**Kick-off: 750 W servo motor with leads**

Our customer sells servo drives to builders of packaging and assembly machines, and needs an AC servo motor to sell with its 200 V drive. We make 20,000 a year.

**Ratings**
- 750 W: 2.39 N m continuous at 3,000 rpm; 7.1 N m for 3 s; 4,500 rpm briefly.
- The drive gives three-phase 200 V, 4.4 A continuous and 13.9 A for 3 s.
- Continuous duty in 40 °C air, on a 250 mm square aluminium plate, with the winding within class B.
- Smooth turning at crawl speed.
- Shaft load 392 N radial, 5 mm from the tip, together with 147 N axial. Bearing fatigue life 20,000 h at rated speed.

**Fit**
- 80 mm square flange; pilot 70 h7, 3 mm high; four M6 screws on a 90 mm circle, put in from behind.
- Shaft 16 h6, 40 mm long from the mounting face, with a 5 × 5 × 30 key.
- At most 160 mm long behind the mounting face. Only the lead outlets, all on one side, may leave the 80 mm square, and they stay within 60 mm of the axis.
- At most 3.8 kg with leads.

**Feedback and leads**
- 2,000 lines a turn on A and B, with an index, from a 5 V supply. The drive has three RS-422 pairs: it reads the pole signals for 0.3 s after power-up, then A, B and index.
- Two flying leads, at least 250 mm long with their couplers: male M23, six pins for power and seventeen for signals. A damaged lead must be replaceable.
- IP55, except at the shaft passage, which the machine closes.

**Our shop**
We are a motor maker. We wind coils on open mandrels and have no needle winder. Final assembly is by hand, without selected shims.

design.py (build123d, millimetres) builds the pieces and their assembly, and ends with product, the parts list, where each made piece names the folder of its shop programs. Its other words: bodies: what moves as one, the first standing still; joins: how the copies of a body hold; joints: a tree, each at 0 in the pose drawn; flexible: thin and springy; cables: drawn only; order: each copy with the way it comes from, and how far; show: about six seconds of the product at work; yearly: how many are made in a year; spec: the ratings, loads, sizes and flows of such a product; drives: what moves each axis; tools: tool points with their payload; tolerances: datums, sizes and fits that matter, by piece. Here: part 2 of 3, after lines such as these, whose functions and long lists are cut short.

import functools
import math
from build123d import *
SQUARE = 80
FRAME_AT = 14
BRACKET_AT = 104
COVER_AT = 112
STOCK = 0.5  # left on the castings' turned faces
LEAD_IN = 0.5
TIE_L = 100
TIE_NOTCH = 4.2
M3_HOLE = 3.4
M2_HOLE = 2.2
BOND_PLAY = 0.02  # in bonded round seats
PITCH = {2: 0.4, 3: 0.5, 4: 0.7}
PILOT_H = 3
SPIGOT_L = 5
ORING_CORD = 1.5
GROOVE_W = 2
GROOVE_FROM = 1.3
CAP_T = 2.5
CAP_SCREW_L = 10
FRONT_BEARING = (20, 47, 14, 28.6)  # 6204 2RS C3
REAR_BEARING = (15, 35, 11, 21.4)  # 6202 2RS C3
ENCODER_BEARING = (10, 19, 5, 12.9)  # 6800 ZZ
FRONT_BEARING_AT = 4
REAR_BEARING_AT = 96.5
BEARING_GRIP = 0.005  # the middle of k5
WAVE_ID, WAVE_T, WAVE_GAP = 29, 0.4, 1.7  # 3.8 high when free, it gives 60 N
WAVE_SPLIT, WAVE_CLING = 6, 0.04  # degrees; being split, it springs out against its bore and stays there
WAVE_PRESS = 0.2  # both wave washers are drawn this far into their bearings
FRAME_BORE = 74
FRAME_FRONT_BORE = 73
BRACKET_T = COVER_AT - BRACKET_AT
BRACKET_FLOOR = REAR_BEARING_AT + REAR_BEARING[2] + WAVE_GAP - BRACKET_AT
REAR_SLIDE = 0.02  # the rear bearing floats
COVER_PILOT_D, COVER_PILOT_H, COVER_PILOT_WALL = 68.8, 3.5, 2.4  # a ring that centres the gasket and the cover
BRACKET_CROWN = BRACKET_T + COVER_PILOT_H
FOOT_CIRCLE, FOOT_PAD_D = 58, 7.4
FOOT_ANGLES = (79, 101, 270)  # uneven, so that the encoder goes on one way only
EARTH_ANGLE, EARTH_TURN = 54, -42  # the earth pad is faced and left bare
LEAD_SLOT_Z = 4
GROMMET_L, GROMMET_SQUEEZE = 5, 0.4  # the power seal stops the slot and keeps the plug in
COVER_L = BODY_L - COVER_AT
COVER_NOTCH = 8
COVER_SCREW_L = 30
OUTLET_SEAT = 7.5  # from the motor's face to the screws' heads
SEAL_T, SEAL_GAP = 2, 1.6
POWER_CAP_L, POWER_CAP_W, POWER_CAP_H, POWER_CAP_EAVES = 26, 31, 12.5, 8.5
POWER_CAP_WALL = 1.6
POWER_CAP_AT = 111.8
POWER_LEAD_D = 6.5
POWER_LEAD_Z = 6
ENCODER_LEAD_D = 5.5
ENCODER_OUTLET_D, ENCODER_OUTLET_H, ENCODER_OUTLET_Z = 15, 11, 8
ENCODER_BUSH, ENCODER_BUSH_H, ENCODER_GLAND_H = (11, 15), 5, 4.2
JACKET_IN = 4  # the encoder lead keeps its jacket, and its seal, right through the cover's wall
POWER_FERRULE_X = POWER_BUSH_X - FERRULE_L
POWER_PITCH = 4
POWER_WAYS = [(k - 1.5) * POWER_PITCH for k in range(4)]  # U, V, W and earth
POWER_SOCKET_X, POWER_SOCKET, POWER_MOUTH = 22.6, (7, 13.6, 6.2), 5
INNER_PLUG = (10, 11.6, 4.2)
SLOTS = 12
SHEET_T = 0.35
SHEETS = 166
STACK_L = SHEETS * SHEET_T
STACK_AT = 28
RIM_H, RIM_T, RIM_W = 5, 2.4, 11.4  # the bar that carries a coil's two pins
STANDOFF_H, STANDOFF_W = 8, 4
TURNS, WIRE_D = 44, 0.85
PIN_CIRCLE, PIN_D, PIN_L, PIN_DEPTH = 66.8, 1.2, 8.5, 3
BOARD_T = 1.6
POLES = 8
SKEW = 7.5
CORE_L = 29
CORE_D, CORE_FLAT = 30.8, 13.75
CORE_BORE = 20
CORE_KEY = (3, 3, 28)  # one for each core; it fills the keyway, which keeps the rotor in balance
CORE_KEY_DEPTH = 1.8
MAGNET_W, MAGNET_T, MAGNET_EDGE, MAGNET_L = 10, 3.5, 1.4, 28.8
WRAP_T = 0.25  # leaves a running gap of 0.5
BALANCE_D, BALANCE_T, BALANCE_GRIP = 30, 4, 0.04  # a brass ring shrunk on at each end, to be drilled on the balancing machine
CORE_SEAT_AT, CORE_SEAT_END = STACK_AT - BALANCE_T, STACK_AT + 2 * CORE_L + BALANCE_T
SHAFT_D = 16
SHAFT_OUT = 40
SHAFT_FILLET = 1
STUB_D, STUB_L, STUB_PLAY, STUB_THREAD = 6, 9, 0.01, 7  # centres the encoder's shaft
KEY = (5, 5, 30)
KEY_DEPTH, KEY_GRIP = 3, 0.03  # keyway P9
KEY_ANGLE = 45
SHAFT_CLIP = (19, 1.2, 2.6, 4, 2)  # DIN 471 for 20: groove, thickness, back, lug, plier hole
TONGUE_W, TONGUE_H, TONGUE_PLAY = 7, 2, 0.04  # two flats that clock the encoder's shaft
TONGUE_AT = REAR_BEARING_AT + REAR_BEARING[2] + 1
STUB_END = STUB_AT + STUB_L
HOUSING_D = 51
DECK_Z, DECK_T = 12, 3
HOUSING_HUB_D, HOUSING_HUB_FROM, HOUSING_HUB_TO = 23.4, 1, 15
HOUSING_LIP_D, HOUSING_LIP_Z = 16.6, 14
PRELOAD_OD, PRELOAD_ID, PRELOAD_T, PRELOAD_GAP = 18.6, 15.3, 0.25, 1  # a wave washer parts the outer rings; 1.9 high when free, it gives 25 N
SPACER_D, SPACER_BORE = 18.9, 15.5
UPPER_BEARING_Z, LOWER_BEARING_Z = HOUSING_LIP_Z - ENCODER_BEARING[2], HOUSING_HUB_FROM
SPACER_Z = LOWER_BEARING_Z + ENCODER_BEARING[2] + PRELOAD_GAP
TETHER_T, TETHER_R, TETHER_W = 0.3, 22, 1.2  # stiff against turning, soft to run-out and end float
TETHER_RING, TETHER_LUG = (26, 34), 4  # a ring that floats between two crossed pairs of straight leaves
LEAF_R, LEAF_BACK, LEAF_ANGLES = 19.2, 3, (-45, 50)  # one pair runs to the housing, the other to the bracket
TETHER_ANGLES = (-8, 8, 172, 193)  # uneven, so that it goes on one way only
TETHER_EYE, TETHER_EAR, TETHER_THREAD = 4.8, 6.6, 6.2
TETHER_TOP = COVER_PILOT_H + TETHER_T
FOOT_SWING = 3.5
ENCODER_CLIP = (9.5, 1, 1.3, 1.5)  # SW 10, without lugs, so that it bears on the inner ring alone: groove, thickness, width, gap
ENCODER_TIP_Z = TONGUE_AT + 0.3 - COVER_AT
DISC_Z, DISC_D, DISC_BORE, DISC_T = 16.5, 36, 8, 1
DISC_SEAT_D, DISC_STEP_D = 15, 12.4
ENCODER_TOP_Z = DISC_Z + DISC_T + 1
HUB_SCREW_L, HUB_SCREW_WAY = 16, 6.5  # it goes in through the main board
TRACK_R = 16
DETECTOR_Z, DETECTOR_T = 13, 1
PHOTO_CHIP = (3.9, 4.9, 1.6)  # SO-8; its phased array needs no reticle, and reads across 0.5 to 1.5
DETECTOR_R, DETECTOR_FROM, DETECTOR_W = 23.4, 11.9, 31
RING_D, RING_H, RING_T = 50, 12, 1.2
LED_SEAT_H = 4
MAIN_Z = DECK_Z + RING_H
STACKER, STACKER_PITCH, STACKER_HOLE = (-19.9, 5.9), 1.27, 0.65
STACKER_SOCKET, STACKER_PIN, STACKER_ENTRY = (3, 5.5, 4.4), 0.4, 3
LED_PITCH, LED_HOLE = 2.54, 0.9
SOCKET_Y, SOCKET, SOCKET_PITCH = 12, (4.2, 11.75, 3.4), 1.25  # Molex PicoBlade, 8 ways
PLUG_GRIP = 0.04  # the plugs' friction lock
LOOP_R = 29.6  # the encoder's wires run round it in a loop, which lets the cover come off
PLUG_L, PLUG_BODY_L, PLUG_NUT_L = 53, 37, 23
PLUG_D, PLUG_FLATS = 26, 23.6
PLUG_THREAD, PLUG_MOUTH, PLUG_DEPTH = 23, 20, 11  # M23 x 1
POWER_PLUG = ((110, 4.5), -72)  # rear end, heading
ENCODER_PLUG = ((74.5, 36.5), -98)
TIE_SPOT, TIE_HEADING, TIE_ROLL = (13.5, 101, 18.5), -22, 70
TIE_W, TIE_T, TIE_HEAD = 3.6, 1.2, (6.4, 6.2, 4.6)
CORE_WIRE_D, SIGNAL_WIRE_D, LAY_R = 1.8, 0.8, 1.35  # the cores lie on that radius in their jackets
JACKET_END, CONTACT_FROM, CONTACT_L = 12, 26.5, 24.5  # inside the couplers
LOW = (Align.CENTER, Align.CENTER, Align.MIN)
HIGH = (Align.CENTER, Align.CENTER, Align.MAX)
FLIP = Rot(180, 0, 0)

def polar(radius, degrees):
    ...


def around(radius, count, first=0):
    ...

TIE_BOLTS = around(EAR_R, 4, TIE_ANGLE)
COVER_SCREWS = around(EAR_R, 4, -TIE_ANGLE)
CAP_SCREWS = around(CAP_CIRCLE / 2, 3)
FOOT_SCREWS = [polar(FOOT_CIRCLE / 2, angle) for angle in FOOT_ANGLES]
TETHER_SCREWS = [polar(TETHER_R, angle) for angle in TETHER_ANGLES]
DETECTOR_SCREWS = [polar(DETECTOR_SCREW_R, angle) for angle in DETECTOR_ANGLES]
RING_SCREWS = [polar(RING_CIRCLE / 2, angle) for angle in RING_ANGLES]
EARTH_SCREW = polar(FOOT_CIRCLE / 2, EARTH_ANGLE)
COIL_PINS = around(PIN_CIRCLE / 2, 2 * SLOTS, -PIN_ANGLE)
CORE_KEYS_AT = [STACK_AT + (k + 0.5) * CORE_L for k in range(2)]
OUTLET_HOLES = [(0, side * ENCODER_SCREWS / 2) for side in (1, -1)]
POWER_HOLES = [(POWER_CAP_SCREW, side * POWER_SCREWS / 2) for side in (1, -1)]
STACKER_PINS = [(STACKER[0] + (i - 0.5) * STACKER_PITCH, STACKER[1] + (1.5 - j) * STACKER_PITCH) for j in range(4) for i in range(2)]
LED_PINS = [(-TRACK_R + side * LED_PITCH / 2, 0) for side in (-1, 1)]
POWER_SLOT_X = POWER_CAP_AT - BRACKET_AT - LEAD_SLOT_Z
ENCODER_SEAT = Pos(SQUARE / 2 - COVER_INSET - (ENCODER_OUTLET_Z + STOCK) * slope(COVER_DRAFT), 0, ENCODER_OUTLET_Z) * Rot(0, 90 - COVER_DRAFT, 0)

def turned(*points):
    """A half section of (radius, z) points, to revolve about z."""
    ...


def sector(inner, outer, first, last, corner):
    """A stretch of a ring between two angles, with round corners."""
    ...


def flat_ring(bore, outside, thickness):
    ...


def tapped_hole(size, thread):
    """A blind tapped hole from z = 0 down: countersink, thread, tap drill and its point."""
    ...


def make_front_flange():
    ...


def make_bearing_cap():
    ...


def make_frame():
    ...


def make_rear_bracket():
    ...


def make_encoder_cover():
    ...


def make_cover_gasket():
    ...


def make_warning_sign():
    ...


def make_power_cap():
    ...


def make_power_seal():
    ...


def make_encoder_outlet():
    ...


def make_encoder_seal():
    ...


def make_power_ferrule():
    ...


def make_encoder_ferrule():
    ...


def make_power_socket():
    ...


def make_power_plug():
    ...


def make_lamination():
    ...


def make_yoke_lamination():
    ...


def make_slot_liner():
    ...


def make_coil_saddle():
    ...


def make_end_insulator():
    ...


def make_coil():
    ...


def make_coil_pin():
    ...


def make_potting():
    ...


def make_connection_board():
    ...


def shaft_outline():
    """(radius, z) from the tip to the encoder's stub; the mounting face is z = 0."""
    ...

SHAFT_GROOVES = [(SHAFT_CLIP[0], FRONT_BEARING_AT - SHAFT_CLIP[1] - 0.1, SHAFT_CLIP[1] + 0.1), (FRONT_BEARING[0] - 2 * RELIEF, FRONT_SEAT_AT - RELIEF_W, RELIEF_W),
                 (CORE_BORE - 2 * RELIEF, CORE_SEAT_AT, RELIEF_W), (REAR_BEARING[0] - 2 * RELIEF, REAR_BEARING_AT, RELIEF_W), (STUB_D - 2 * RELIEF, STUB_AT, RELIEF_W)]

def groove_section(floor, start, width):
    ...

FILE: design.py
def make_shaft():
    with BuildPart() as shaft:
        revolve(turned((0, -SHAFT_OUT), *shaft_outline(), (0, STUB_END)), Axis.Z)
        fillet(shaft.edges().filter_by(GeomType.CIRCLE).filter_by_position(Axis.Z, -PILOT_H - 0.01, -PILOT_H + 0.01).sort_by(SortBy.RADIUS)[0], SHAFT_FILLET)
        for groove in SHAFT_GROOVES:
            revolve(groove_section(*groove), Axis.Z, mode=Mode.SUBTRACT)
        with BuildSketch(Plane.YZ.offset(SHAFT_D / 2 - KEY_DEPTH)):  # open at the tip
            with Locations((0, -SHAFT_OUT)):
                SlotCenterToCenter(2 * KEY[2], KEY[0] - KEY_GRIP, rotation=90)
        extrude(amount=KEY_DEPTH, mode=Mode.SUBTRACT)
        with BuildSketch(Plane.YZ.offset(CORE_BORE / 2 - CORE_KEY_DEPTH)):  # clocks both rotor cores
            with Locations(*[(0, at) for at in CORE_KEYS_AT]):
                SlotOverall(CORE_KEY[2], CORE_KEY[0], rotation=90)
        extrude(amount=CORE_KEY[1], mode=Mode.SUBTRACT)
        with Locations(*[(0, side * (TONGUE_W + SHAFT_D) / 2, TONGUE_AT) for side in (-1, 1)]):
            Box(SHAFT_D, SHAFT_D, TONGUE_H, align=LOW, mode=Mode.SUBTRACT)
        with Locations((0, 0, STUB_END)):
            add(tapped_hole(3, STUB_THREAD), mode=Mode.SUBTRACT)
    return shaft.part


CORE_POCKETS = 180 / POLES + SKEW / 2  # off the keyway by half the skew, so that a core turned over gives the whole


def core_outline():
    with BuildSketch(mode=Mode.PRIVATE) as outline:
        Circle(CORE_D / 2)
        with PolarLocations(CORE_FLAT + MAGNET_T / 2, POLES, CORE_POCKETS):
            Rectangle(MAGNET_T, MAGNET_W + 0.1, mode=Mode.SUBTRACT)
    return outline.sketch


def core_hole(bore):
    with BuildSketch(mode=Mode.PRIVATE) as hole:
        Circle(bore / 2)
        RectangleRounded(CORE_BORE / 2 - CORE_KEY_DEPTH + CORE_KEY[1] + 0.2, CORE_KEY[0] + 0.06, 0.2, align=(Align.MIN, Align.CENTER))
    return hole.sketch


def make_rotor_core():
    with BuildPart() as core:
        with BuildSketch():
            add(core_outline())
            add(core_hole(CORE_BORE), mode=Mode.SUBTRACT)
        extrude(amount=CORE_L)
    return core.part


BALANCE_BORE = CORE_BORE - BOND_PLAY - BALANCE_GRIP


def make_balance_ring():
    with BuildPart() as ring:  # without the holes, which differ from rotor to rotor
        Cylinder(BALANCE_D / 2, BALANCE_T, align=LOW)
        Hole(BALANCE_BORE / 2)
        chamfer(ring.faces().sort_by(Axis.Z)[0].edges(), 0.3)
    return ring.part


def make_magnet():
    with BuildPart() as magnet:
        with BuildSketch():
            with BuildLine():
                Polyline((MAGNET_EDGE, MAGNET_W / 2), (0, MAGNET_W / 2), (0, -MAGNET_W / 2), (MAGNET_EDGE, -MAGNET_W / 2))
                ThreePointArc((MAGNET_EDGE, -MAGNET_W / 2), (MAGNET_T, 0), (MAGNET_EDGE, MAGNET_W / 2))
            make_face()
        extrude(amount=MAGNET_L / 2, both=True)
    return magnet.part


def make_magnet_wrap():
    rise = MAGNET_T - MAGNET_EDGE
    crown = (MAGNET_W**2 / 4 + rise**2) / (2 * rise)
    with BuildPart() as wrap:  # drawn taut over the crowns of one row
        with BuildSketch():
            for layer, mode in ((WRAP_T, Mode.ADD), (0, Mode.SUBTRACT)):
                with BuildSketch(mode=mode) as band:
                    RegularPolygon(CORE_FLAT + MAGNET_T - crown + (crown + layer) / math.cos(math.pi / POLES), POLES)
                    fillet(band.vertices(), crown + layer)
        extrude(amount=MAGNET_L / 2 - 0.4, both=True)
    return wrap.part


def make_output_key():
    with BuildPart() as key:
        Box(KEY[1], KEY[0], KEY[2], align=(Align.MIN, Align.CENTER, Align.MIN))
        chamfer(key.edges().filter_by(Axis.Z), 0.3)
    return key.part


def make_core_key():
    with BuildPart() as key:
        with BuildSketch():
            SlotOverall(CORE_KEY[2], CORE_KEY[0])
        extrude(amount=CORE_KEY[1])
        chamfer(key.faces().filter_by(Axis.Z).edges(), 0.2)
    return key.part


# ---------------------------------------------------------------- encoder


@functools.cache
def encoder_housing_casting():
    r, hub, bore = HOUSING_D / 2, HOUSING_HUB_D / 2, ENCODER_BEARING[1] / 2
    under, lip = DECK_Z - DECK_T, HOUSING_LIP_Z - STOCK
    with BuildPart() as casting:
        with BuildSketch(Plane.XZ) as section:
            with BuildLine():
                Polyline((r, under), (r - 0.15, DECK_Z), (hub - 0.3, DECK_Z), (hub - 0.5, HOUSING_HUB_TO), (HOUSING_LIP_D / 2 - 0.4, HOUSING_HUB_TO), (HOUSING_LIP_D / 2 - 0.25, lip),
                         (bore - 0.85, lip), (bore - 0.25, HOUSING_HUB_FROM), (hub, HOUSING_HUB_FROM), (hub + 0.3, under), close=True)
            make_face()
            fillet(section.vertices().sort_by_distance((hub, under, 0))[0], 1)
            fillet(section.vertices().sort_by_distance((hub, DECK_Z, 0))[0], 0.6)
        revolve(axis=Axis.Z)
        with Locations(*[(x, y, under) for x, y in TETHER_SCREWS]):  # the tether's feet
            Cone(TETHER_EYE / 2 - 0.2, TETHER_EYE / 2 + 0.1, under - TETHER_TOP + STOCK, align=HIGH)
        with Locations(*[(x, y, under) for x, y in RING_SCREWS]):
            Cone(2.2, 2.4, 3, align=HIGH)
        with Locations(*[(x, y, DECK_Z) for x, y in DETECTOR_SCREWS]):
            Cone(2.6, 2.4, DETECTOR_Z - DECK_Z, align=LOW)
    return casting.part


HOUSING_SEAT_R = (ENCODER_BEARING[1] + BOND_PLAY) / 2
HOUSING_BORE = [(HOUSING_SEAT_R + 0.8, HOUSING_HUB_FROM - 0.5), (HOUSING_SEAT_R, HOUSING_HUB_FROM + 0.3), (HOUSING_SEAT_R, HOUSING_LIP_Z), (HOUSING_LIP_D / 2, HOUSING_LIP_Z), (HOUSING_LIP_D / 2, HOUSING_HUB_TO + 1)]
RING_SCREW_L = 16
RING_THREAD = RING_SCREW_L - RING_H - BOARD_T + 4 * PITCH[2]


def make_encoder_housing():
    with BuildPart() as housing:
        add(encoder_housing_casting())
        revolve(turned((0, HOUSING_BORE[0][1]), *HOUSING_BORE, (0, HOUSING_BORE[-1][1])), Axis.Z, mode=Mode.SUBTRACT)
        with Locations(*[Pos(x, y, TETHER_TOP) * Rot(180, 0, 0) for x, y in TETHER_SCREWS]):
            Cylinder(TETHER_EYE / 2, STOCK, align=LOW, mode=Mode.SUBTRACT)
            add(tapped_hole(2, TETHER_THREAD), mode=Mode.SUBTRACT)
        with Locations(*[(x, y, DECK_Z) for x, y in RING_SCREWS]):
            add(tapped_hole(2, RING_THREAD), mode=Mode.SUBTRACT)
        with Locations(*DETECTOR_SCREWS):
            Hole(1)
    return housing.part


FOOT_SLOTS = [Rot(0, 0, angle) * Pos(FOOT_CIRCLE / 2, 0) * Rot(0, 0, 90) for angle in FOOT_ANGLES]


def tether_leaves():
    """Four leaves, each from a lug on the floating ring to an eye or an ear."""
    with BuildSketch(mode=Mode.PRIVATE) as leaves:
        for angle, reach in zip(LEAF_ANGLES, (TETHER_R + TETHER_W, FOOT_CIRCLE / 2)):
            with PolarLocations(0, 2, angle), Locations((LEAF_R + TETHER_W / 2, -LEAF_BACK)):
                Rectangle(TETHER_W, LEAF_BACK + math.sqrt(reach**2 - LEAF_R**2), align=(Align.MAX, Align.MIN))
                Rectangle(LEAF_R - TETHER_RING[0] / 2, TETHER_LUG, align=(Align.MAX, Align.MAX))
    return leaves.sketch


def make_encoder_tether():
    foot, ears, leaves = FOOT_CIRCLE / 2, (FOOT_ANGLES[:2], FOOT_ANGLES[2:]), tether_leaves()
    with BuildPart() as tether:
        with BuildSketch() as blank:
            Circle(TETHER_RING[1] / 2)
            Circle(TETHER_RING[0] / 2, mode=Mode.SUBTRACT)
            add(leaves)
            for first, last in (TETHER_ANGLES[:2], TETHER_ANGLES[2:]):
                add(sector(TETHER_R - TETHER_EYE / 2, TETHER_R + TETHER_EYE / 2, first - 6.5, last + 6.5, 0.8))
            for ear in ears:
                add(sector(foot - TETHER_EAR / 2, foot + TETHER_EAR / 2, ear[0] - 10.5, ear[-1] + 10.5, 2))
            fillet(blank.vertices().filter_by(lambda v: leaves.distance_to(v) < 0.01), 0.5)
            with Locations(*TETHER_SCREWS):
                Circle(M2_HOLE / 2, mode=Mode.SUBTRACT)
            with Locations(*FOOT_SLOTS):  # to set the encoder to the poles
                SlotCenterToCenter(FOOT_SWING, M3_HOLE, mode=Mode.SUBTRACT)
        extrude(amount=TETHER_T)
    return tether.part


ENCODER_GROOVE = (ENCODER_CLIP[0], LOWER_BEARING_Z - ENCODER_CLIP[1] - 0.1, ENCODER_CLIP[1] + 0.1)
ENCODER_SHAFT_BORE = [(STUB_D / 2, ENCODER_TIP_Z), (STUB_D / 2, STUB_END - COVER_AT), (M3_HOLE / 2, STUB_END - COVER_AT), (M3_HOLE / 2, ENCODER_TOP_Z)]


def encoder_shaft_outline():
    """(radius, z) from the jaws to the disc's pilot."""
    r, pilot = (ENCODER_BEARING[0] - BOND_PLAY) / 2, DISC_BORE / 2 - 0.03
    return [(r - 0.3, ENCODER_TIP_Z), (r, ENCODER_TIP_Z + 0.3), (r, HOUSING_LIP_Z), (DISC_STEP_D / 2, HOUSING_LIP_Z), (DISC_STEP_D / 2, DISC_Z - 1.2), (DISC_SEAT_D / 2, DISC_Z - 1.2),
            (DISC_SEAT_D / 2, DISC_Z), (pilot, DISC_Z), (pilot, ENCODER_TOP_Z - 0.3), (pilot - 0.3, ENCODER_TOP_Z)]


def make_encoder_shaft():
    with BuildPart() as shaft:
        revolve(turned(*encoder_shaft_outline(), *ENCODER_SHAFT_BORE[::-1]), Axis.Z)
        revolve(groove_section(*ENCODER_GROOVE), Axis.Z, mode=Mode.SUBTRACT)
        with Locations((0, 0, ENCODER_TIP_Z)):  # leaves two jaws, which take the motor shaft's flats
            Box(DISC_SEAT_D, TONGUE_W + TONGUE_PLAY, TONGUE_H, align=LOW, mode=Mode.SUBTRACT)
        with Locations((0, 0, ENCODER_TIP_Z + TONGUE_H)):
            Cone(STUB_D / 2 + 0.3, STUB_D / 2, 0.3, align=LOW, mode=Mode.SUBTRACT)
    return shaft.part


def make_bearing_spacer():
    return flat_ring(SPACER_BORE, SPACER_D, UPPER_BEARING_Z - SPACER_Z)


def make_dust_seal():
    with BuildPart() as seal:
        Cylinder(HUB_SCREW_WAY / 2 + 1.75, 0.1, align=LOW)
    return seal.part


def make_code_disc():
    return flat_ring(DISC_BORE, DISC_D, DISC_T)


def make_photo_chip():
    with BuildPart() as chip:
        with Locations((0, 0, PHOTO_CHIP[2])):
            Box(*PHOTO_CHIP[:2], PHOTO_CHIP[2] - 0.1, align=HIGH)
        with GridLocations(4.9, 1.27, 2, 4):
            Box(1.1, 0.4, 0.6, align=LOW)
    return chip.part


def make_dust_ring():
    r = RING_D / 2
    with BuildPart() as ring:  # z = 0 is the face under the main board
        revolve(turned((r, 0), (r - 0.15, -RING_H), (r - RING_T + 0.1, -RING_H), (r - RING_T - 0.05, 0)), Axis.Z)
        with Locations(*RING_SCREWS):
            Cone(2.25, 2.45, RING_H, align=HIGH)
        with BuildSketch():  # the arm holds the LED over the disc's track
            with Locations((-r + 0.6, 0)):
                Rectangle(r - TRACK_R - 0.6, 2.4, align=(Align.MIN, Align.CENTER))
        extrude(amount=-LED_SEAT_H + 1, taper=1)
        with Locations((-TRACK_R, 0)):
            Cone(2.9, 3, LED_SEAT_H, align=HIGH)
            CounterBoreHole(1.55, 2, 1)
        with Locations(*RING_SCREWS):
            Cone(M2_HOLE / 2, M2_HOLE / 2 + 0.15, RING_H, align=HIGH, mode=Mode.SUBTRACT)
    return ring.part


def detector_outline():
    with BuildSketch(mode=Mode.PRIVATE) as outline:
        Circle(DETECTOR_R)
        with Locations((-DETECTOR_FROM, 0)):
            Rectangle(DETECTOR_R, DETECTOR_W, align=(Align.MAX, Align.CENTER), mode=Mode.INTERSECT)
    return outline.sketch


def make_detector_board():
    with BuildPart() as board:
        extrude(detector_outline(), DETECTOR_T, dir=(0, 0, 1))
        with Locations(*DETECTOR_SCREWS):
            Hole(M2_HOLE / 2)
        with Locations(*STACKER_PINS):
            Hole(STACKER_HOLE / 2)
    return board.part


def make_main_board():
    with BuildPart() as board:
        Cylinder(RING_D / 2, BOARD_T, align=LOW)
        Hole(HUB_SCREW_WAY / 2)
        with Locations(*RING_SCREWS):
            Hole(M2_HOLE / 2)
        with Locations(*STACKER_PINS):
            Hole(STACKER_HOLE / 2)
        with Locations(*LED_PINS):
            Hole(LED_HOLE / 2)
    return board.part


def make_board_stacker():
    high = MAIN_Z - DETECTOR_Z - DETECTOR_T - STACKER_SOCKET[2] - 0.5  # stops short of the socket
    with BuildPart() as stacker:
        with Locations((0, 0, 0.5), (0, 0, high - 0.5)):
            Box(3.2, 4 * STACKER_PITCH, 1)
        with Locations((0, 0, -DETECTOR_T - 0.4)), GridLocations(STACKER_PITCH, STACKER_PITCH, 2, 4):
            Box(STACKER_PIN, STACKER_PIN, DETECTOR_T + 0.4 + high + STACKER_ENTRY, align=LOW)
    return stacker.part


def make_stacker_socket():
    with BuildPart() as socket:
        Box(*STACKER_SOCKET, align=HIGH)
        with GridLocations(STACKER_PITCH, STACKER_PITCH, 2, 4):
            Box(STACKER_PIN, STACKER_PIN, BOARD_T + 0.8, align=LOW)
        with Locations((0, 0, -STACKER_SOCKET[2])), GridLocations(STACKER_PITCH, STACKER_PITCH, 2, 4):
            Box(STACKER_PIN, STACKER_PIN, STACKER_ENTRY + 0.5, align=LOW, mode=Mode.SUBTRACT)
    return socket.part


def make_led():
    with BuildPart() as led:
        Cylinder(1.9, 1, align=LOW)
        Cylinder(1.5, 5.2, align=LOW)
        fillet(led.edges().sort_by(Axis.Z)[-1], 1.4)
        with GridLocations(LED_PITCH, 1, 2, 1):
            Box(0.5, 0.5, 4, align=HIGH)
    return led.part


def make_encoder_socket():
    with BuildPart() as socket:
        Box(*SOCKET, align=LOW)
        with Locations((SOCKET[0] / 2, 0, 0.4)):
            Box(3, SOCKET[1] - 1.6, SOCKET[2] - 0.8, align=(Align.MAX, Align.CENTER, Align.MIN), mode=Mode.SUBTRACT)
        with Locations((SOCKET[0] / 2, 0, 0.4)), GridLocations(1, SOCKET[1] - 1.6, 1, 2):  # keyways
            Box(3, 0.8, 0.8, align=(Align.MAX, Align.CENTER, Align.MIN), mode=Mode.SUBTRACT)
    return socket.part


def make_encoder_plug():
    with BuildPart() as plug:
        with Locations((0, 0, 0.4)):
            Box(3, SOCKET[1] - 1.6 + PLUG_GRIP, SOCKET[2] - 0.8, align=(Align.MAX, Align.CENTER, Align.MIN))
            Box(3, SOCKET[1] - 0.8, 0.8, align=(Align.MAX, Align.CENTER, Align.MIN))
        with Locations((0, 0, 0.1)):
            Box(1.2, SOCKET[1], SOCKET[2] - 0.2, align=(Align.MIN, Align.CENTER, Align.MIN))
    return plug.part


# ---------------------------------------------------------------- standard parts


def ball_track(outside, width, land, play):
    ball = 0.26 * width
    with BuildPart(mode=Mode.PRIVATE) as track:
        with Locations((0, 0, width / 2)):
            Torus(land / 2 + 0.72 * ball, ball + play)
    return track.part


def inner_ring(bore, outside, width, land):
    with BuildPart() as ring:
        Cylinder(land / 2, width, align=LOW)
        Hole(bore / 2)
        chamfer(ring.edges().filter_by(GeomType.CIRCLE).group_by(SortBy.RADIUS)[0], 0.3)
        add(ball_track(outside, width, land, 0.03), mode=Mode.SUBTRACT)
    return ring.part


def outer_ring(bore, outside, width, land):
    with BuildPart() as ring:  # one solid with its balls and its two rubber seals
        Cylinder(outside / 2, width, align=LOW)
        chamfer(ring.edges().filter_by(GeomType.CIRCLE), 0.3)
        with Locations((0, 0, 0), (0, 0, width)):
            Cylinder((outside - land + bore) / 2, 0.5, mode=Mode.SUBTRACT)
        Hole(land / 2 + 0.25)
        add(ball_track(outside, width, land, 0))
    return ring.part


def make_front_bearing_inner():
    return inner_ring(*FRONT_BEARING)


def make_front_bearing_outer():
    return outer_ring(*FRONT_BEARING)


def make_rear_bearing_inner():
    return inner_ring(*REAR_BEARING)


def make_rear_bearing_outer():
    return outer_ring(*REAR_BEARING)


def make_encoder_bearing_inner():
    return inner_ring(*ENCODER_BEARING)


def make_encoder_bearing_outer():
    return outer_ring(*ENCODER_BEARING)


def wave_ring(bore, outside, thickness, gap, split=0):
    """Three waves; split is the angle that is left open."""
    wave = (gap + WAVE_PRESS - thickness) / 2
    angles = [split / 2 + (360 - split) * k / 36 for k in range(37 if split else 36)]
    rims = [Edge.make_spline([(*polar(d / 2, a), wave + wave * math.cos(math.radians(3 * a))) for a in angles], periodic=not split) for d in (bore, outside)]
    with BuildPart() as washer:
        extrude(Face.make_surface_from_curves(*rims), amount=thickness, dir=(0, 0, 1))
    return washer.part


def make_wave_washer():
    return wave_ring(WAVE_ID, REAR_BEARING[1] + REAR_SLIDE + WAVE_CLING, WAVE_T, WAVE_GAP, WAVE_SPLIT)


def make_encoder_wave_washer():
    return wave_ring(PRELOAD_ID, PRELOAD_OD, PRELOAD_T, PRELOAD_GAP)


FOOT_WASHER, EARTH_WASHER = (3.2, 6, 0.5), (3.2, 6, 0.4)  # ISO 7092 and DIN 6798


def make_foot_washer():
    return flat_ring(*FOOT_WASHER)


def make_earth_washer():
    return flat_ring(*EARTH_WASHER)  # without its teeth


def circlip(groove, thickness, back, lug, hole):
    r, across = groove / 2, 0.2 * groove / 2 + hole
    with BuildPart() as clip:
        with BuildSketch():
            with Locations((0, 0.2 * back)):
                Circle(r + 0.8 * back)
            with Locations((-across, -0.6 * r), (across, -0.6 * r)):
                Rectangle(2 * hole, r + lug, align=(Align.CENTER, Align.MAX))
            Circle(r + lug, mode=Mode.INTERSECT)
            Circle(r, mode=Mode.SUBTRACT)
            Rectangle(2 * (across - hole), r + 2 * lug, align=(Align.CENTER, Align.MAX), mode=Mode.SUBTRACT)
            with Locations(*[(side * across, -math.sqrt((r + lug - hole) ** 2 - across**2)) for side in (-1, 1)]):
                Circle(hole / 2, mode=Mode.SUBTRACT)
        extrude(amount=thickness)
    return clip.part


def make_shaft_circlip():
    return circlip(*SHAFT_CLIP)


def make_encoder_circlip():
    groove, thickness, width, gap = ENCODER_CLIP
    with BuildPart() as clip:
        with BuildSketch():
            Circle(groove / 2 + width)
            Circle(groove / 2, mode=Mode.SUBTRACT)
            Rectangle(gap, groove, align=(Align.CENTER, Align.MAX), mode=Mode.SUBTRACT)
        extrude(amount=thickness)
    return clip.part


def o_ring(outside):
    with BuildPart() as ring:
        Torus((outside - ORING_CORD) / 2, ORING_CORD / 2)
    return ring.part


def make_front_o_ring():
    return o_ring(FRAME_FRONT_BORE)


def make_rear_o_ring():
    return o_ring(FRAME_BORE)


# Every screw but the earth screw has a locking patch on its thread, which is not drawn
def pan_screw(size, length):
    head, high = {2: (4, 1.6), 3: (5.6, 2.4)}[size]
    with BuildPart() as screw:
        Cylinder(head / 2, high, align=LOW)
        fillet(screw.edges().sort_by(Axis.Z)[-1], high / 2)
        Cylinder(size / 2, length, align=HIGH)
        chamfer(screw.edges().sort_by(Axis.Z)[0], 0.12 * size)
        with BuildSketch(Plane.XY.offset(high)):
            Rectangle(size, size / 4)
            Rectangle(size / 4, size)
        extrude(amount=-0.6 * high, mode=Mode.SUBTRACT)
    return screw.part


def make_cap_screw():
    return pan_screw(3, CAP_SCREW_L)


def make_foot_screw():
    return pan_screw(3, 6)


def make_cover_screw():
    return pan_screw(3, COVER_SCREW_L)


def make_outlet_screw():
    return pan_screw(3, 12)


def make_earth_screw():
    return pan_screw(3, 6)


def make_ring_screw():
    return pan_screw(2, RING_SCREW_L)


def make_detector_screw():
    return pan_screw(2, 5)


def make_tether_screw():
    return pan_screw(2, 5)


def socket_screw(size, length):
    head, key = {3: (5.5, 2.5), 4: (7, 3)}[size]
    with BuildPart() as bolt:
        Cylinder(head / 2, size, align=LOW)
        Cylinder(size / 2, length, align=HIGH)
        chamfer([bolt.edges().sort_by(Axis.Z)[end] for end in (0, -1)], 0.1 * size)
        with BuildSketch(Plane.XY.offset(size)):
            RegularPolygon(key / 2, 6, major_radius=False)
        extrude(amount=-0.55 * size, mode=Mode.SUBTRACT)
    return bolt.part


def make_tie_bolt():
    return socket_screw(4, TIE_L)


def make_hub_screw():
    return socket_screw(3, HUB_SCREW_L)


TAG_D, TAG_T, TAG_L, TAG_BARREL = 5.7, 0.75, 9, (3.3, 4.8)  # a crimp ring terminal


def make_earth_tag():
    across, long = TAG_BARREL
    with BuildPart() as tag:
        with BuildSketch():
            Circle(TAG_D / 2)
            Rectangle(TAG_L - long + 0.6, 0.85 * across, align=(Align.MIN, Align.CENTER))
            Circle(1.6, mode=Mode.SUBTRACT)
        extrude(amount=TAG_T)
        with BuildSketch(Plane.YZ.offset(TAG_L - long)), Locations((0, across / 2 + 0.05)):
            Circle(across / 2)
            Circle(CORE_WIRE_D / 2, mode=Mode.SUBTRACT)
        extrude(amount=long)
    return tag.part


def coupler_body(lead):
    """Back nut and sleeve of an M23 coupler; z runs from the lead's entry to the mouth."""
    r, shell = PLUG_D / 2, PLUG_MOUTH / 2
    with BuildPart() as body:
        revolve(turned((lead / 2, 0), (r - 2.6, 0), (r - 0.6, 2.2), (r - 0.5, PLUG_NUT_L - 4.2), (r, PLUG_NUT_L - 3.8), (r, PLUG_NUT_L - 0.3), (r - 0.3, PLUG_NUT_L), (r, PLUG_NUT_L + 0.3),
                       (r, PLUG_BODY_L - 0.6), (r - 0.6, PLUG_BODY_L), (shell, PLUG_BODY_L), (shell, 12), (lead / 2, 8)), Axis.Z)
        with GridLocations(PLUG_FLATS + 4, 1, 2, 1):  # spanner flats on the sleeve and the nut
            with Locations((0, 0, PLUG_NUT_L + 0.3)):
                Box(4, PLUG_D, PLUG_BODY_L, align=LOW, mode=Mode.SUBTRACT)
            Box(4, PLUG_D, 9, align=LOW, mode=Mode.SUBTRACT)
    return body.part


# Inside each coupler the cord grip, and the spring that bonds the earth contact or the shield to the shell, are not drawn
def coupler_shell():
    r, mouth = PLUG_THREAD / 2, PLUG_MOUTH / 2
    thread = [(r - 0.5 * (k % 2), PLUG_BODY_L + 6.5 + k / 2) for k in range(2 * (PLUG_L - PLUG_BODY_L) - 12)]  # plain ridges
    with BuildPart() as shell:
        revolve(turned((mouth - 1, PLUG_NUT_L), (mouth, PLUG_NUT_L), (mouth, PLUG_BODY_L), (r, PLUG_BODY_L), (r, PLUG_BODY_L + 2), (r - 0.7, PLUG_BODY_L + 2.5), (r - 0.7, PLUG_BODY_L + 4),
                       *thread, (mouth, PLUG_L), (mouth, PLUG_L - PLUG_DEPTH), (mouth - 1, PLUG_L - PLUG_DEPTH)), Axis.Z)
    return shell.part


POWER_PINS = around(5.4, 6)
SIGNAL_PINS = around(7, 11, 90) + around(3.6, 5, 90) + [(0, 0)]
INSERT_L = 14


def coupler_insert(pins, pin_d):
    with BuildPart() as insert:
        with Locations((0, 0, PLUG_L - PLUG_DEPTH)):
            Cylinder(PLUG_MOUTH / 2 - 1, INSERT_L, align=HIGH)
            Cylinder(PLUG_MOUTH / 2, PLUG_DEPTH - 0.6, align=LOW)
            with Locations((0, 0, 1)):
                Cylinder(PLUG_MOUTH / 2 - 0.6, PLUG_DEPTH, align=LOW, mode=Mode.SUBTRACT)
            with Locations((0, 0.9 - PLUG_MOUTH / 2)):  # the key that turns the mating plug the right way
                Box(2, 1, PLUG_DEPTH - 2, align=LOW)
        with Locations(*pins):
            Cylinder(pin_d / 2, PLUG_L, align=LOW, mode=Mode.SUBTRACT)
    return insert.part


def coupler_pin(pin_d):
    with BuildPart() as pin:
        with Locations((0, 0, CONTACT_FROM)):
            Cylinder(pin_d / 2, CONTACT_L, align=LOW)
        fillet(pin.edges().sort_by(Axis.Z)[-1], 0.4 * pin_d)
    return pin.part


def make_power_coupler_body():
    return coupler_body(POWER_LEAD_D)


def make_power_coupler_shell():
    return coupler_shell()


def make_power_coupler_insert():
    return coupler_insert(POWER_PINS, 2)


def make_power_coupler_pin():
    return coupler_pin(2)


def make_signal_coupler_body():
    return coupler_body(ENCODER_LEAD_D)


def make_signal_coupler_shell():
    return coupler_shell()


def make_signal_coupler_insert():
    return coupler_insert(SIGNAL_PINS, 1)


def make_signal_coupler_pin():
    return coupler_pin(1)


LEAD_SPACING = (POWER_LEAD_D + ENCODER_LEAD_D) / 2


def make_cable_tie():
    with BuildPart() as tie:  # the leads run along x, side by side
        with BuildSketch(Plane.YZ):
            SlotCenterToCenter(LEAD_SPACING, POWER_LEAD_D + 2 * TIE_T)
            SlotCenterToCenter(LEAD_SPACING, POWER_LEAD_D, mode=Mode.SUBTRACT)
        extrude(amount=TIE_W / 2, both=True)
        with BuildPart() as head:
            with Locations((0, -(LEAD_SPACING + POWER_LEAD_D + TIE_HEAD[2]) / 2, -1)):
                Box(TIE_HEAD[1], TIE_HEAD[2], TIE_HEAD[0])
            fillet(head.edges(), 0.8)
    return tie.part


# ---------------------------------------------------------------- places

MOTOR = Plane(origin=(0, 0, SQUARE / 2), x_dir=(0, 1, 0), z_dir=(-1, 0, 0)).location
ROTOR = MOTOR * Rot(0, 0, KEY_ANGLE)
BRACKET = MOTOR * Pos(0, 0, BRACKET_AT)
ENCODER = MOTOR * Pos(0, 0, COVER_AT)
ENCODER_ROTOR = ROTOR * Pos(0, 0, COVER_AT)
STACK_END = MOTOR * Pos(0, 0, STACK_AT + STACK_L)
TEETH = [MOTOR * Pos(0, 0, STACK_AT + STACK_L / 2) * Rot(0, 0, k * 360 / SLOTS) for k in range(SLOTS)]
CORES = [ROTOR * Pos(0, 0, STACK_AT + CORE_L) * FLIP, ROTOR * Pos(0, 0, STACK_AT + CORE_L)]
POWER_CAP = MOTOR * Pos(SQUARE / 2 + SEAL_GAP, 0, POWER_CAP_AT) * Rot(0, 90, 0)
OUTLET = ENCODER * ENCODER_SEAT
EARTH = BRACKET * Pos(*EARTH_SCREW, BRACKET_CROWN) * Rot(0, 0, EARTH_TURN)
POWER_PLACE = BRACKET * Pos(POWER_SOCKET_X + POWER_SOCKET[0] - POWER_MOUTH, POWER_WAYS[1], LEAD_SLOT_Z)
READER = ENCODER * Pos(-TRACK_R, 0, DETECTOR_Z + DETECTOR_T)
SOCKET_PLACE = ENCODER * Pos(0, SOCKET_Y, MAIN_Z + BOARD_T) * Rot(0, 0, 90)
POWER_COUPLER, SIGNAL_COUPLER = (Pos(*end, PLUG_D / 2) * Rot(0, 0, heading + 90) * Rot(90, 0, 0) for end, heading in (POWER_PLUG, ENCODER_PLUG))
TIE = Pos(*TIE_SPOT) * Rot(0, 0, TIE_HEADING) * Rot(TIE_ROLL, 0, 0)


if __name__ == "__main__":
    lamination, yoke_lamination, coil, coil_pin = make_lamination(), make_yoke_lamination(), make_coil(), make_coil_pin()
    slot_liner, end_insulator, coil_saddle = make_slot_liner(), make_end_insulator(), make_coil_saddle()
    rotor_core, magnet, magnet_wrap, tie_bolt, outlet_screw = make_rotor_core(), make_magnet(), make_magnet_wrap(), make_tie_bolt(), make_outlet_screw()

    cap_screw, foot_screw, cover_screw, ring_screw, detector_screw = make_cap_screw(), make_foot_screw(), make_cover_screw(), make_ring_screw(), make_detector_screw()
    encoder_inner, encoder_outer, power_pin, signal_pin = make_encoder_bearing_inner(), make_encoder_bearing_outer(), make_power_coupler_pin(), make_signal_coupler_pin()
    core_key, balance_ring, tether_screw, foot_washer = make_core_key(), make_balance_ring(), make_tether_screw(), make_foot_washer()
    groove = GROOVE_FROM + GROOVE_W / 2
    assembly = Compound(children=[
        MOTOR * Pos(0, 0, FRAME_AT) * make_frame(),  # Frame-1
        MOTOR * make_front_flange(),  # Front flange-1
        MOTOR * Pos(0, 0, FRAME_AT + groove) * make_front_o_ring(),  # Front O-ring-1
        MOTOR * Pos(0, 0, FRONT_BEARING_AT) * make_bearing_cap(),  # Bearing cap-1
        *[MOTOR * Pos(*spot, FRONT_BEARING_AT - CAP_T) * FLIP * cap_screw for spot in CAP_SCREWS],  # Cap screw
        BRACKET * make_rear_bracket(),  # Rear bracket-1
        BRACKET * Pos(0, 0, -groove) * make_rear_o_ring(),  # Rear O-ring-1
        *[BRACKET * Pos(*spot, BRACKET_T - TIE_NOTCH) * tie_bolt for spot in TIE_BOLTS],  # Tie bolt
        EARTH * make_earth_tag(),  # Earth tag-1
        EARTH * Pos(0, 0, TAG_T) * make_earth_washer(),  # Earth washer-1
        EARTH * Pos(0, 0, TAG_T + EARTH_WASHER[2]) * make_earth_screw(),  # Earth screw-1
        *[MOTOR * Pos(0, 0, STACK_AT + k * SHEET_T) * lamination for k in range(SHEETS)],  # Lamination
        *[MOTOR * Pos(0, 0, STACK_AT + k * SHEET_T) * yoke_lamination for k in range(SHEETS)],  # Yoke lamination
        *[tooth * side * slot_liner for tooth in TEETH for side in (Pos(), FLIP)],  # Slot liner
        *[tooth * Pos(0, 0, STACK_L / 2) * end_insulator for tooth in TEETH],  # End insulator
        *[tooth * FLIP * Pos(0, 0, STACK_L / 2) * coil_saddle for tooth in TEETH],  # Coil saddle
        *[STACK_END * Pos(*spot, RIM_H - PIN_DEPTH) * coil_pin for spot in COIL_PINS],  # Coil pin
        *[tooth * coil for tooth in TEETH],  # Coil
        STACK_END * Pos(0, 0, STANDOFF_H) * make_connection_board(),  # Connection board-1
        POWER_PLACE * make_power_socket(),  # Power socket-1
        POWER_PLACE * make_power_plug(),  # Power plug-1
        MOTOR * Pos(0, 0, STACK_AT) * make_potting(),  # Potting-1
        ROTOR * make_shaft(),  # Shaft-1
        ROTOR * Pos(SHAFT_D / 2 - KEY_DEPTH, 0, -SHAFT_OUT) * make_output_key(),  # Output key-1
        *[ROTOR * Pos(CORE_BORE / 2 - CORE_KEY_DEPTH, 0, at) * Rot(0, 90, 0) * core_key for at in CORE_KEYS_AT],  # Core key
        *[ROTOR * Pos(0, 0, at) * balance_ring for at in (CORE_SEAT_AT, CORE_SEAT_END - BALANCE_T)],  # Balance ring
        *[place * rotor_core for place in CORES],  # Rotor core
        *[place * Rot(0, 0, CORE_POCKETS + k * 360 / POLES) * Pos(CORE_FLAT, 0, CORE_L / 2) * magnet for place in CORES for k in range(POLES)],  # Magnet
        *[place * Rot(0, 0, CORE_POCKETS) * Pos(0, 0, CORE_L / 2) * magnet_wrap for place in CORES],  # Magnet wrap
        ROTOR * Pos(0, 0, FRONT_BEARING_AT) * make_front_bearing_inner(),  # Front bearing inner-1
        MOTOR * Pos(0, 0, FRONT_BEARING_AT) * make_front_bearing_outer(),  # Front bearing outer-1
        ROTOR * Pos(0, 0, FRONT_BEARING_AT - SHAFT_CLIP[1]) * make_shaft_circlip(),  # Shaft circlip-1
        ROTOR * Pos(0, 0, REAR_BEARING_AT) * make_rear_bearing_inner(),  # Rear bearing inner-1
        MOTOR * Pos(0, 0, REAR_BEARING_AT) * make_rear_bearing_outer(),  # Rear bearing outer-1
        BRACKET * Pos(0, 0, BRACKET_FLOOR - WAVE_GAP - WAVE_PRESS) * make_wave_washer(),  # Wave washer-1
        ENCODER * make_encoder_housing(),  # Encoder housing-1
        ENCODER * Pos(0, 0, COVER_PILOT_H) * make_encoder_tether(),  # Encoder tether-1
        *[ENCODER * Pos(*spot, COVER_PILOT_H) * FLIP * tether_screw for spot in TETHER_SCREWS],  # Tether screw
        *[ENCODER * Pos(*spot, TETHER_TOP) * foot_washer for spot in FOOT_SCREWS],  # Foot washer
        *[ENCODER * Pos(*spot, TETHER_TOP + FOOT_WASHER[2]) * foot_screw for spot in FOOT_SCREWS],  # Foot screw
        *[ENCODER_ROTOR * Pos(0, 0, z) * encoder_inner for z in (LOWER_BEARING_Z, UPPER_BEARING_Z)],  # Encoder bearing inner
        *[ENCODER * Pos(0, 0, z) * encoder_outer for z in (LOWER_BEARING_Z, UPPER_BEARING_Z)],  # Encoder bearing outer
        ENCODER * Pos(0, 0, SPACER_Z) * make_bearing_spacer(),  # Bearing spacer-1
        ENCODER * Pos(0, 0, SPACER_Z - PRELOAD_GAP - WAVE_PRESS) * make_encoder_wave_washer(),  # Encoder wave washer-1
        ENCODER_ROTOR * make_encoder_shaft(),  # Encoder shaft-1
        ENCODER_ROTOR * Pos(0, 0, LOWER_BEARING_Z - ENCODER_CLIP[1]) * make_encoder_circlip(),  # Encoder circlip-1
        ENCODER_ROTOR * Pos(0, 0, ENCODER_TOP_Z) * make_hub_screw(),  # Hub screw-1
        ENCODER_ROTOR * Pos(0, 0, DISC_Z) * make_code_disc(),  # Code disc-1
        ENCODER * Pos(0, 0, DETECTOR_Z) * make_detector_board(),  # Detector board-1
        READER * make_photo_chip(),  # Photo chip-1
        *[ENCODER * Pos(*spot, DETECTOR_Z + DETECTOR_T) * detector_screw for spot in DETECTOR_SCREWS],  # Detector screw
        ENCODER * Pos(*STACKER, DETECTOR_Z + DETECTOR_T) * make_board_stacker(),  # Board stacker-1
        ENCODER * Pos(*STACKER, MAIN_Z) * make_stacker_socket(),  # Stacker socket-1
        ENCODER * Pos(0, 0, MAIN_Z) * make_dust_ring(),  # Dust ring-1
        ENCODER * Pos(-TRACK_R, 0, MAIN_Z) * FLIP * make_led(),  # LED-1
        ENCODER * Pos(0, 0, MAIN_Z) * make_main_board(),  # Main board-1
        *[ENCODER * Pos(*spot, MAIN_Z + BOARD_T) * ring_screw for spot in RING_SCREWS],  # Ring screw
        ENCODER * Pos(0, 0, MAIN_Z + BOARD_T) * make_dust_seal(),  # Dust seal-1
        SOCKET_PLACE * make_encoder_socket(),  # Encoder socket-1
        SOCKET_PLACE * Pos(SOCKET[0] / 2, 0, 0) * make_encoder_plug(),  # Encoder plug-1
        ENCODER * make_cover_gasket(),  # Cover gasket-1
        ENCODER * make_encoder_cover(),  # Encoder cover-1
        ENCODER * Pos(0, 0, COVER_L) * make_warning_sign(),  # Warning sign-1
        *[ENCODER * Pos(*spot, COVER_L - COVER_NOTCH) * cover_screw for spot in COVER_SCREWS],  # Cover screw
        POWER_CAP * make_power_seal(),  # Power seal-1
        POWER_CAP * Pos(POWER_FERRULE_X, 0, POWER_LEAD_Z) * Rot(0, 90, 0) * make_power_ferrule(),  # Power ferrule-1
        POWER_CAP * make_power_cap(),  # Power cap-1
        *[POWER_CAP * Pos(*spot, OUTLET_SEAT - SEAL_GAP) * outlet_screw for spot in POWER_HOLES],  # Outlet screw
        OUTLET * make_encoder_seal(),  # Encoder seal-1
        OUTLET * Pos(0, 0, ENCODER_GLAND_H) * make_encoder_ferrule(),  # Encoder ferrule-1
        OUTLET * make_encoder_outlet(),  # Encoder outlet-1
        *[OUTLET * Pos(*spot, OUTLET_SEAT) * outlet_screw for spot in OUTLET_HOLES],  # Outlet screw
        POWER_COUPLER * make_power_coupler_body(),  # Power coupler body-1
        POWER_COUPLER * make_power_coupler_shell(),  # Power coupler shell-1
        POWER_COUPLER * make_power_coupler_insert(),  # Power coupler insert-1
        *[POWER_COUPLER * Pos(*spot) * power_pin for spot in POWER_PINS],  # Power coupler pin
        SIGNAL_COUPLER * make_signal_coupler_body(),  # Signal coupler body-1
        SIGNAL_COUPLER * make_signal_coupler_shell(),  # Signal coupler shell-1
        SIGNAL_COUPLER * make_signal_coupler_insert(),  # Signal coupler insert-1
        *[SIGNAL_COUPLER * Pos(*spot) * signal_pin for spot in SIGNAL_PINS],  # Signal coupler pin
        TIE * make_cable_tie(),  # Cable tie-1
    ])


def copies(piece, count):
    return [f"{piece}-{k + 1}" for k in range(count)]


def made(folder, material, finish):
    return {"folder": folder, "material": material, "finish": finish}


def bought(name, material, finish, grams, **more):
    return {"bought": name, "material": material, "finish": finish, "grams": grams, **more}


def fits(*rounds):
    """A piece's toleranced diameters: each is (diameter, z, ISO class or limits about the size as drawn)."""
    return {"features": [{"at": [-d / 2, 0, z], "size": size} for d, z, size in rounds]}


def bearing_seat(bearing, start, limits):
    return bearing[0] + BEARING_GRIP, start + bearing[2] / 2, [round(limit - BEARING_GRIP, 3) for limit in limits]


def put(names, way=None, travel=20, **more):
    return {"put": [names] if isinstance(names, str) else names, **({"from": way, "travel": travel} if way else {}), **more}


def waypoint(place, spot, way):
    """A cable's point and direction, given in the coordinates of that place."""
    start = (place * Pos(*spot)).position
    return ["stator", list(start), list(((place * Pos(*spot) * Pos(*way)).position - start).normalized())]


def lying(before, spots, after):
    """Points of a lead between two waypoints; each heads from its one neighbour to the other."""
    line = [Vector(*spot) for spot in (before[1], *spots, after[1])]
    return [["stator", list(b), list(((b - a).normalized() + (c - b).normalized()).normalized())] for a, b, c in zip(line, line[1:], line[2:])]


def lead(start, first_spots, side, last_spots, coupler):
    """From the outlet through the tie into the coupler."""
    tied, end = waypoint(TIE, (0, side * LEAD_SPACING / 2, 0), (1, 0, 0)), waypoint(coupler, (0, 0, -1), (0, 0, 1))
    return [*start, *lying(start[-1], first_spots, tied), tied, *lying(tied, last_spots, end), end, waypoint(coupler, (0, 0, JACKET_END), (0, 0, 1))]


def in_jacket(jacket, across, angle, coupler, contacts):
    """A core's points along its lead, at that angle from across, and on to the coupler's nearest contact."""
    sides = []
    for _, _, way in jacket:
        across = (Vector(across) - Vector(way) * Vector(across).dot(Vector(way))).normalized()
        sides.append(across)
    seen = Plane(coupler).to_local_coords(coupler.position + across)
    twist = -math.degrees(math.atan2(seen.Y, seen.X)) / (len(jacket) - 2)
    points = [[body, list(Vector(spot) + side.rotate(Axis((0, 0, 0), way), angle + max(k - 1, 0) * twist) * LAY_R), way] for k, ((body, spot, way), side) in enumerate(zip(jacket, sides))]
    contact = min(contacts, key=lambda spot: math.dist(spot, polar(PLUG_MOUTH, angle)))
    return [*points, waypoint(coupler, (*contact, CONTACT_FROM), (0, 0, 1))]


POWER_LEAD = lead([waypoint(POWER_CAP, (x, 0, POWER_LEAD_Z), (1, 0, 0)) for x in (POWER_FERRULE_X - POWER_CAP_WALL, POWER_CAP_L + 1)],
                  [(-65, 56, 39), (-53, 79, 33), (-34, 98, 25), (-10, 102, 19.5)], -1, [(34, 86.5, 12), (52, 73.5, 7), (68, 59, 4.5), (86, 40, 5), (101, 20, 11)], POWER_COUPLER)
ENCODER_LEAD = lead([waypoint(OUTLET, (0, 0, z), (0, 0, 1)) for z in (-JACKET_IN, ENCODER_OUTLET_H + 4)],
                    [(-112, 76, 37), (-95, 90, 33), (-70, 102, 29), (-41, 111, 25), (-14, 111, 22)], 1, [(35, 93, 18), (56, 77.5, 16), (68.5, 61, 14.5)], SIGNAL_COUPLER)


def power_core(inside, y, angle):
    """One core from its points inside the motor, through its hole in the seal, round under the cap and down the lead."""
    return [*inside, *[waypoint(POWER_CAP, (POWER_SLOT_X, y, z), (0, 0, 1)) for z in (-SEAL_GAP - GROMMET_L, 0)], *in_jacket(POWER_LEAD, Plane(POWER_CAP).y_dir, angle, POWER_COUPLER, POWER_PINS)]


def encoder_loop():
    """The middle of the wires' bundle: from the plug, down round the encoder, to the cover's slot."""
    top, first, last = MAIN_Z + BOARD_T + SOCKET[2] / 2, 110, 335
    turn = [waypoint(ENCODER, (*polar(LOOP_R, first + (last - first) * k / 5), top - 1 + (ENCODER_OUTLET_Z + 2 - top) * k / 5), (*polar(1, first + (last - first) * k / 5 + 90), -0.15)) for k in range(6)]
    return [waypoint(ENCODER, (-1, LOOP_R - 7, top), (-0.3, 1, 0)), *turn]


def encoder_wire(way, angle):
    """One wire from its way in the plug, round the loop, out of the cover and down the lead."""
    return [waypoint(SOCKET_PLACE, (SOCKET[0] / 2 + 1.2, way * SOCKET_PITCH, SOCKET[2] / 2), (1, 0, 0)),
            *in_jacket([*encoder_loop(), *ENCODER_LEAD], Plane(SOCKET_PLACE).y_dir, angle, SIGNAL_COUPLER, SIGNAL_PINS)]


PLUG_ENDS = [[waypoint(POWER_PLACE, (INNER_PLUG[0] - 1, way * POWER_PITCH, 0), (1, 0, 0))] for way in (-1, 0, 1)]
EARTH_END = [*[waypoint(EARTH, (x, 0, TAG_BARREL[0] / 2), (1, 0, 0)) for x in (TAG_L - 2, TAG_L)], waypoint(BRACKET, (26.6, 11.8, 7.4), (0.25, -0.7, -0.65))]
POWER_CORES = zip(("red", "white", "blue", "#9acd32"), (*PLUG_ENDS, EARTH_END), POWER_WAYS, (225, 135, 45, -45))  # U, V, W and earth
ENCODER_WIRES = zip(("red", "black", "blue", "white", "yellow", "white", "green", "white"), sorted(range(10, 360, 45), key=lambda angle: polar(1, angle)[0]))  # 5 V, 0 V and three pairs
FRONT, REAR, SIDE = [1, 0, 0], [-1, 0, 0], [0, 1, 0]
OUTLET_WAY, KEY_WAY = waypoint(OUTLET, (0, 0, 0), (0, 0, 1))[2], waypoint(ROTOR, (0, 0, 0), (1, 0, 0))[2]
LAMINATIONS, YOKES = copies("Lamination", SHEETS), copies("Yoke lamination", SHEETS)
LINERS, INSULATORS, SADDLES = copies("Slot liner", 2 * SLOTS), copies("End insulator", SLOTS), copies("Coil saddle", SLOTS)
COILS, PINS, MAGNETS = copies("Coil", SLOTS), copies("Coil pin", 2 * SLOTS), copies("Magnet", 2 * POLES)
POWER_PARTS = ["Power coupler body-1", "Power coupler shell-1", "Power coupler insert-1", *copies("Power coupler pin", len(POWER_PINS))]
SIGNAL_PARTS = ["Signal coupler body-1", "Signal coupler shell-1", "Signal coupler insert-1", *copies("Signal coupler pin", len(SIGNAL_PINS))]
POWER_UNIT, SIGNAL_UNIT = "M23 power coupler, 6 male pins, 630 V 20 A, with cord grip", "M23 signal coupler, 17 male pins, 125 V 7 A, with cord grip"
SPIGOT_LANDS = (GROOVE_FROM / 2, (GROOVE_FROM + GROOVE_W + SPIGOT_L - LEAD_IN) / 2)
PAINT, BLACK = "#333333 paint", "#303030 plastic"

product = {
    "name": "AC servo motor, 750 W",
    "yearly": 20000,
    "pieces": {
        "Frame": made("frame", "aluminium 6063-T6", PAINT),
        "Front flange": made("front_flange", "aluminium A380", "aluminium"),
        "Bearing cap": made("bearing_cap", "aluminium A380", "black paint"),
        "Rear bracket": made("rear_bracket", "aluminium A380", PAINT),
        "Encoder cover": made("encoder_cover", "aluminium A380", PAINT),
        "Cover gasket": made("cover_gasket", "rubber NBR", "black rubber"),
        "Power cap": made("power_cap", "PBT-GF30 V0", BLACK),
        "Power seal": made("power_seal", "rubber NBR", "black rubber"),
        "Encoder outlet": made("encoder_outlet", "PBT-GF30 V0", BLACK),
        "Encoder seal": made("encoder_seal", "rubber NBR", "black rubber"),
        "Lamination": made("lamination", "electrical steel M270-35A", "steel"),
        "Yoke lamination": made("yoke_lamination", "electrical steel M270-35A", "steel"),
        "Slot liner": made("slot_liner", "PET", "white plastic"),
        "End insulator": made("end_insulator", "PBT-GF30 V0", "white plastic"),
        "Coil saddle": made("coil_saddle", "PBT-GF30 V0", "white plastic"),
        "Connection board": made("connection_board", "FR4", "green"),
        "Shaft": made("shaft", "steel C45", "bright steel"),
        "Rotor core": made("rotor_core", "sintered steel", "steel"),
        "Balance ring": made("balance_ring", "brass C360", "brass"),
        "Encoder tether": {**made("encoder_tether", "stainless spring steel 301", "stainless steel"), "flexible": True},
        "Bearing spacer": made("bearing_spacer", "stainless steel 303", "stainless steel"),
        "Encoder housing": made("encoder_housing", "aluminium A380", "aluminium"),
        "Encoder shaft": made("encoder_shaft", "stainless steel 303", "stainless steel"),
        "Dust ring": made("dust_ring", "PBT-GF30 V0", "black plastic"),
        "Detector board": made("detector_board", "FR4", "green"),
        "Main board": made("main_board", "FR4", "green"),
        "Coil": bought(f"self-bonding enamelled copper wire {WIRE_D} mm, class F, {TURNS} turns of the motor's stator winding, 200 V 4.4 A", "copper", "copper", 32),
        "Potting": bought("two-part epoxy potting resin, mineral-filled, class F", "epoxy resin", "#4a3526 plastic", 65),
        "Coil pin": bought("terminal pin 1.2 x 8.5", "brass, tinned", "tin", 0.08),
        "Magnet": bought("NdFeB loaf magnet N48SH 28.8 x 10 x 3.5 for a motor's rotor", "NdFeB", "nickel", 6.2),
        "Magnet wrap": bought("aramid banding tape 28 x 0.25, wet with epoxy", "aramid fabric", "#c9a93c fabric", 1, flexible=True),  # limp when wound, hard once cured
        "Output key": bought("square-ended parallel key DIN6885 B 5 x 5 x 30, steel C45", "steel C45", "bright steel", 5.8),
        "Core key": bought("parallel key DIN6885 A 3 x 3 x 28, steel C45", "steel C45", "bright steel", 1.9),
        # The motor's bearings are ordered sealed and with extra clearance, 2RS C3; the encoder's shielded, ZZ; all with grease for 150 C
        "Front bearing inner": {"bought": "BEARING 6204"},
        "Front bearing outer": {"bought": "BEARING 6204"},
        "Rear bearing inner": {"bought": "BEARING 6202"},
        "Rear bearing outer": {"bought": "BEARING 6202"},
        "Encoder bearing inner": {"bought": "BEARING 6800"},
        "Encoder bearing outer": {"bought": "BEARING 6800"},
        "Wave washer": bought("split wave spring washer for bearing 6202, clings in its bore, 35 x 29 x 0.4, 60 N", "spring steel", "bright steel", 0.9, flexible=True),
        "Encoder wave washer": bought("wave spring washer for bearing 6800, 18.6 x 15.3 x 0.25, 25 N", "spring steel", "bright steel", 0.17, flexible=True),
        "Shaft circlip": bought("shaft circlip DIN 471 20 x 1.2, groove 19 x 1.3", "spring steel", "blackened steel", 1.3),
        "Encoder circlip": bought("shaft circlip without lugs, snap ring SW 10 x 1, groove 9.5 x 1.1", "spring steel", "blackened steel", 0.33),
        "Front O-ring": {"bought": "ORING 70x1.5"},
        "Rear O-ring": {"bought": "ORING 71x1.5"},
        "Tie bolt": {"bought": f"ISO4762 M4x{TIE_L}"},
        "Cap screw": {"bought": f"ISO7045 M3x{CAP_SCREW_L}", "finish": "blackened steel"},  # tightened in turn, to 0.6 N m
        "Foot screw": {"bought": "ISO7045 M3x6"},
        "Tether screw": {"bought": "ISO7045 M2x5"},
        "Hub screw": {"bought": f"ISO4762 M3x{HUB_SCREW_L}"},
        "Cover screw": {"bought": f"ISO7045 M3x{COVER_SCREW_L}"},
        "Outlet screw": {"bought": "ISO7045 M3x12"},
        "Earth screw": {"bought": "ISO7045 M3x6"},
        "Ring screw": {"bought": f"ISO7045 M2x{RING_SCREW_L}"},
        "Detector screw": {"bought": "ISO7045 M2x5"},
        "Foot washer": bought("small washer ISO 7092 M3, captive on its screw", "steel", "zinc steel", 0.08),
        "Earth washer": bought("serrated lock washer DIN 6798 A 3.2, captive on its screw", "spring steel", "zinc steel", 0.06),
        "Power ferrule": bought("crimp ferrule 6.5 x 4, hexagon crimp 8", "copper, tinned", "tin", 0.8),
        "Encoder ferrule": bought("crimp ferrule 5.5 x 4, hexagon crimp 7", "copper, tinned", "tin", 0.7),
        "Earth tag": bought("bare crimp ring terminal M3, 0.5-1.5 mm2, earth lug", "copper, tinned", "tin", 0.42),
        "Power socket": bought("power header socket, 3 ways, 4 mm pitch, right-angle, elevated, keyed, 300 V 10 A, 125 C", "PA46 and brass", "black plastic", 2),
        "Power plug": bought("power crimp plug, 3 ways, 4 mm pitch, keyed, 300 V 10 A, 125 C", "PA46 and bronze", "black plastic", 1),
        "Dust seal": bought("self-adhesive polyimide dot 10 x 0.1", "polyimide", "#b06a1e plastic", 0.01),
        "Warning sign": bought("self-adhesive hot-surface sign ISO 7010 W017, 40 wide, polyester 0.1, 150 C", "PET", "#f9a800 plastic", 0.11),
        "Code disc": bought("glass code disc 36 x 8 x 1, 2000 lines, index and pole tracks", "glass", "clear", 2.4),
        "Photo chip": bought("phased-array encoder photo-IC, ABZ and UVW, clear SO-8, 5 V, 120 C", "epoxy", "clear", 0.08),
        "LED": bought("infrared LED 3 mm, 850 nm point source with collimating lens, 20 mA, 125 C", "epoxy", "clear", 0.1),
        "Board stacker": bought("board stacker 2x4, 1.27 mm pitch, 5 mm high, 125 C", "brass and LCP", "black plastic", 0.15),
        "Stacker socket": bought("socket strip 2x4, 1.27 mm pitch, 4.4 mm high, 125 C", "bronze and LCP", "black plastic", 0.15),
        "Encoder socket": bought("Molex PicoBlade socket 53261-0871, 8 ways, keyed, 105 C", "PA and brass", "white plastic", 0.25),
        "Encoder plug": bought("Molex PicoBlade plug 51021-0800, 8 ways, keyed, 105 C", "PBT and bronze", "white plastic", 0.15),
        "Power coupler body": bought(POWER_UNIT, "zinc, sheathed in PA", "#3c3c3c plastic", 45),
        "Power coupler shell": bought(POWER_UNIT, "brass", "nickel", 24),
        "Power coupler insert": bought(POWER_UNIT, "PA6", "#1e3028 plastic", 5),
        "Power coupler pin": bought(POWER_UNIT, "brass", "gold", 0.7),
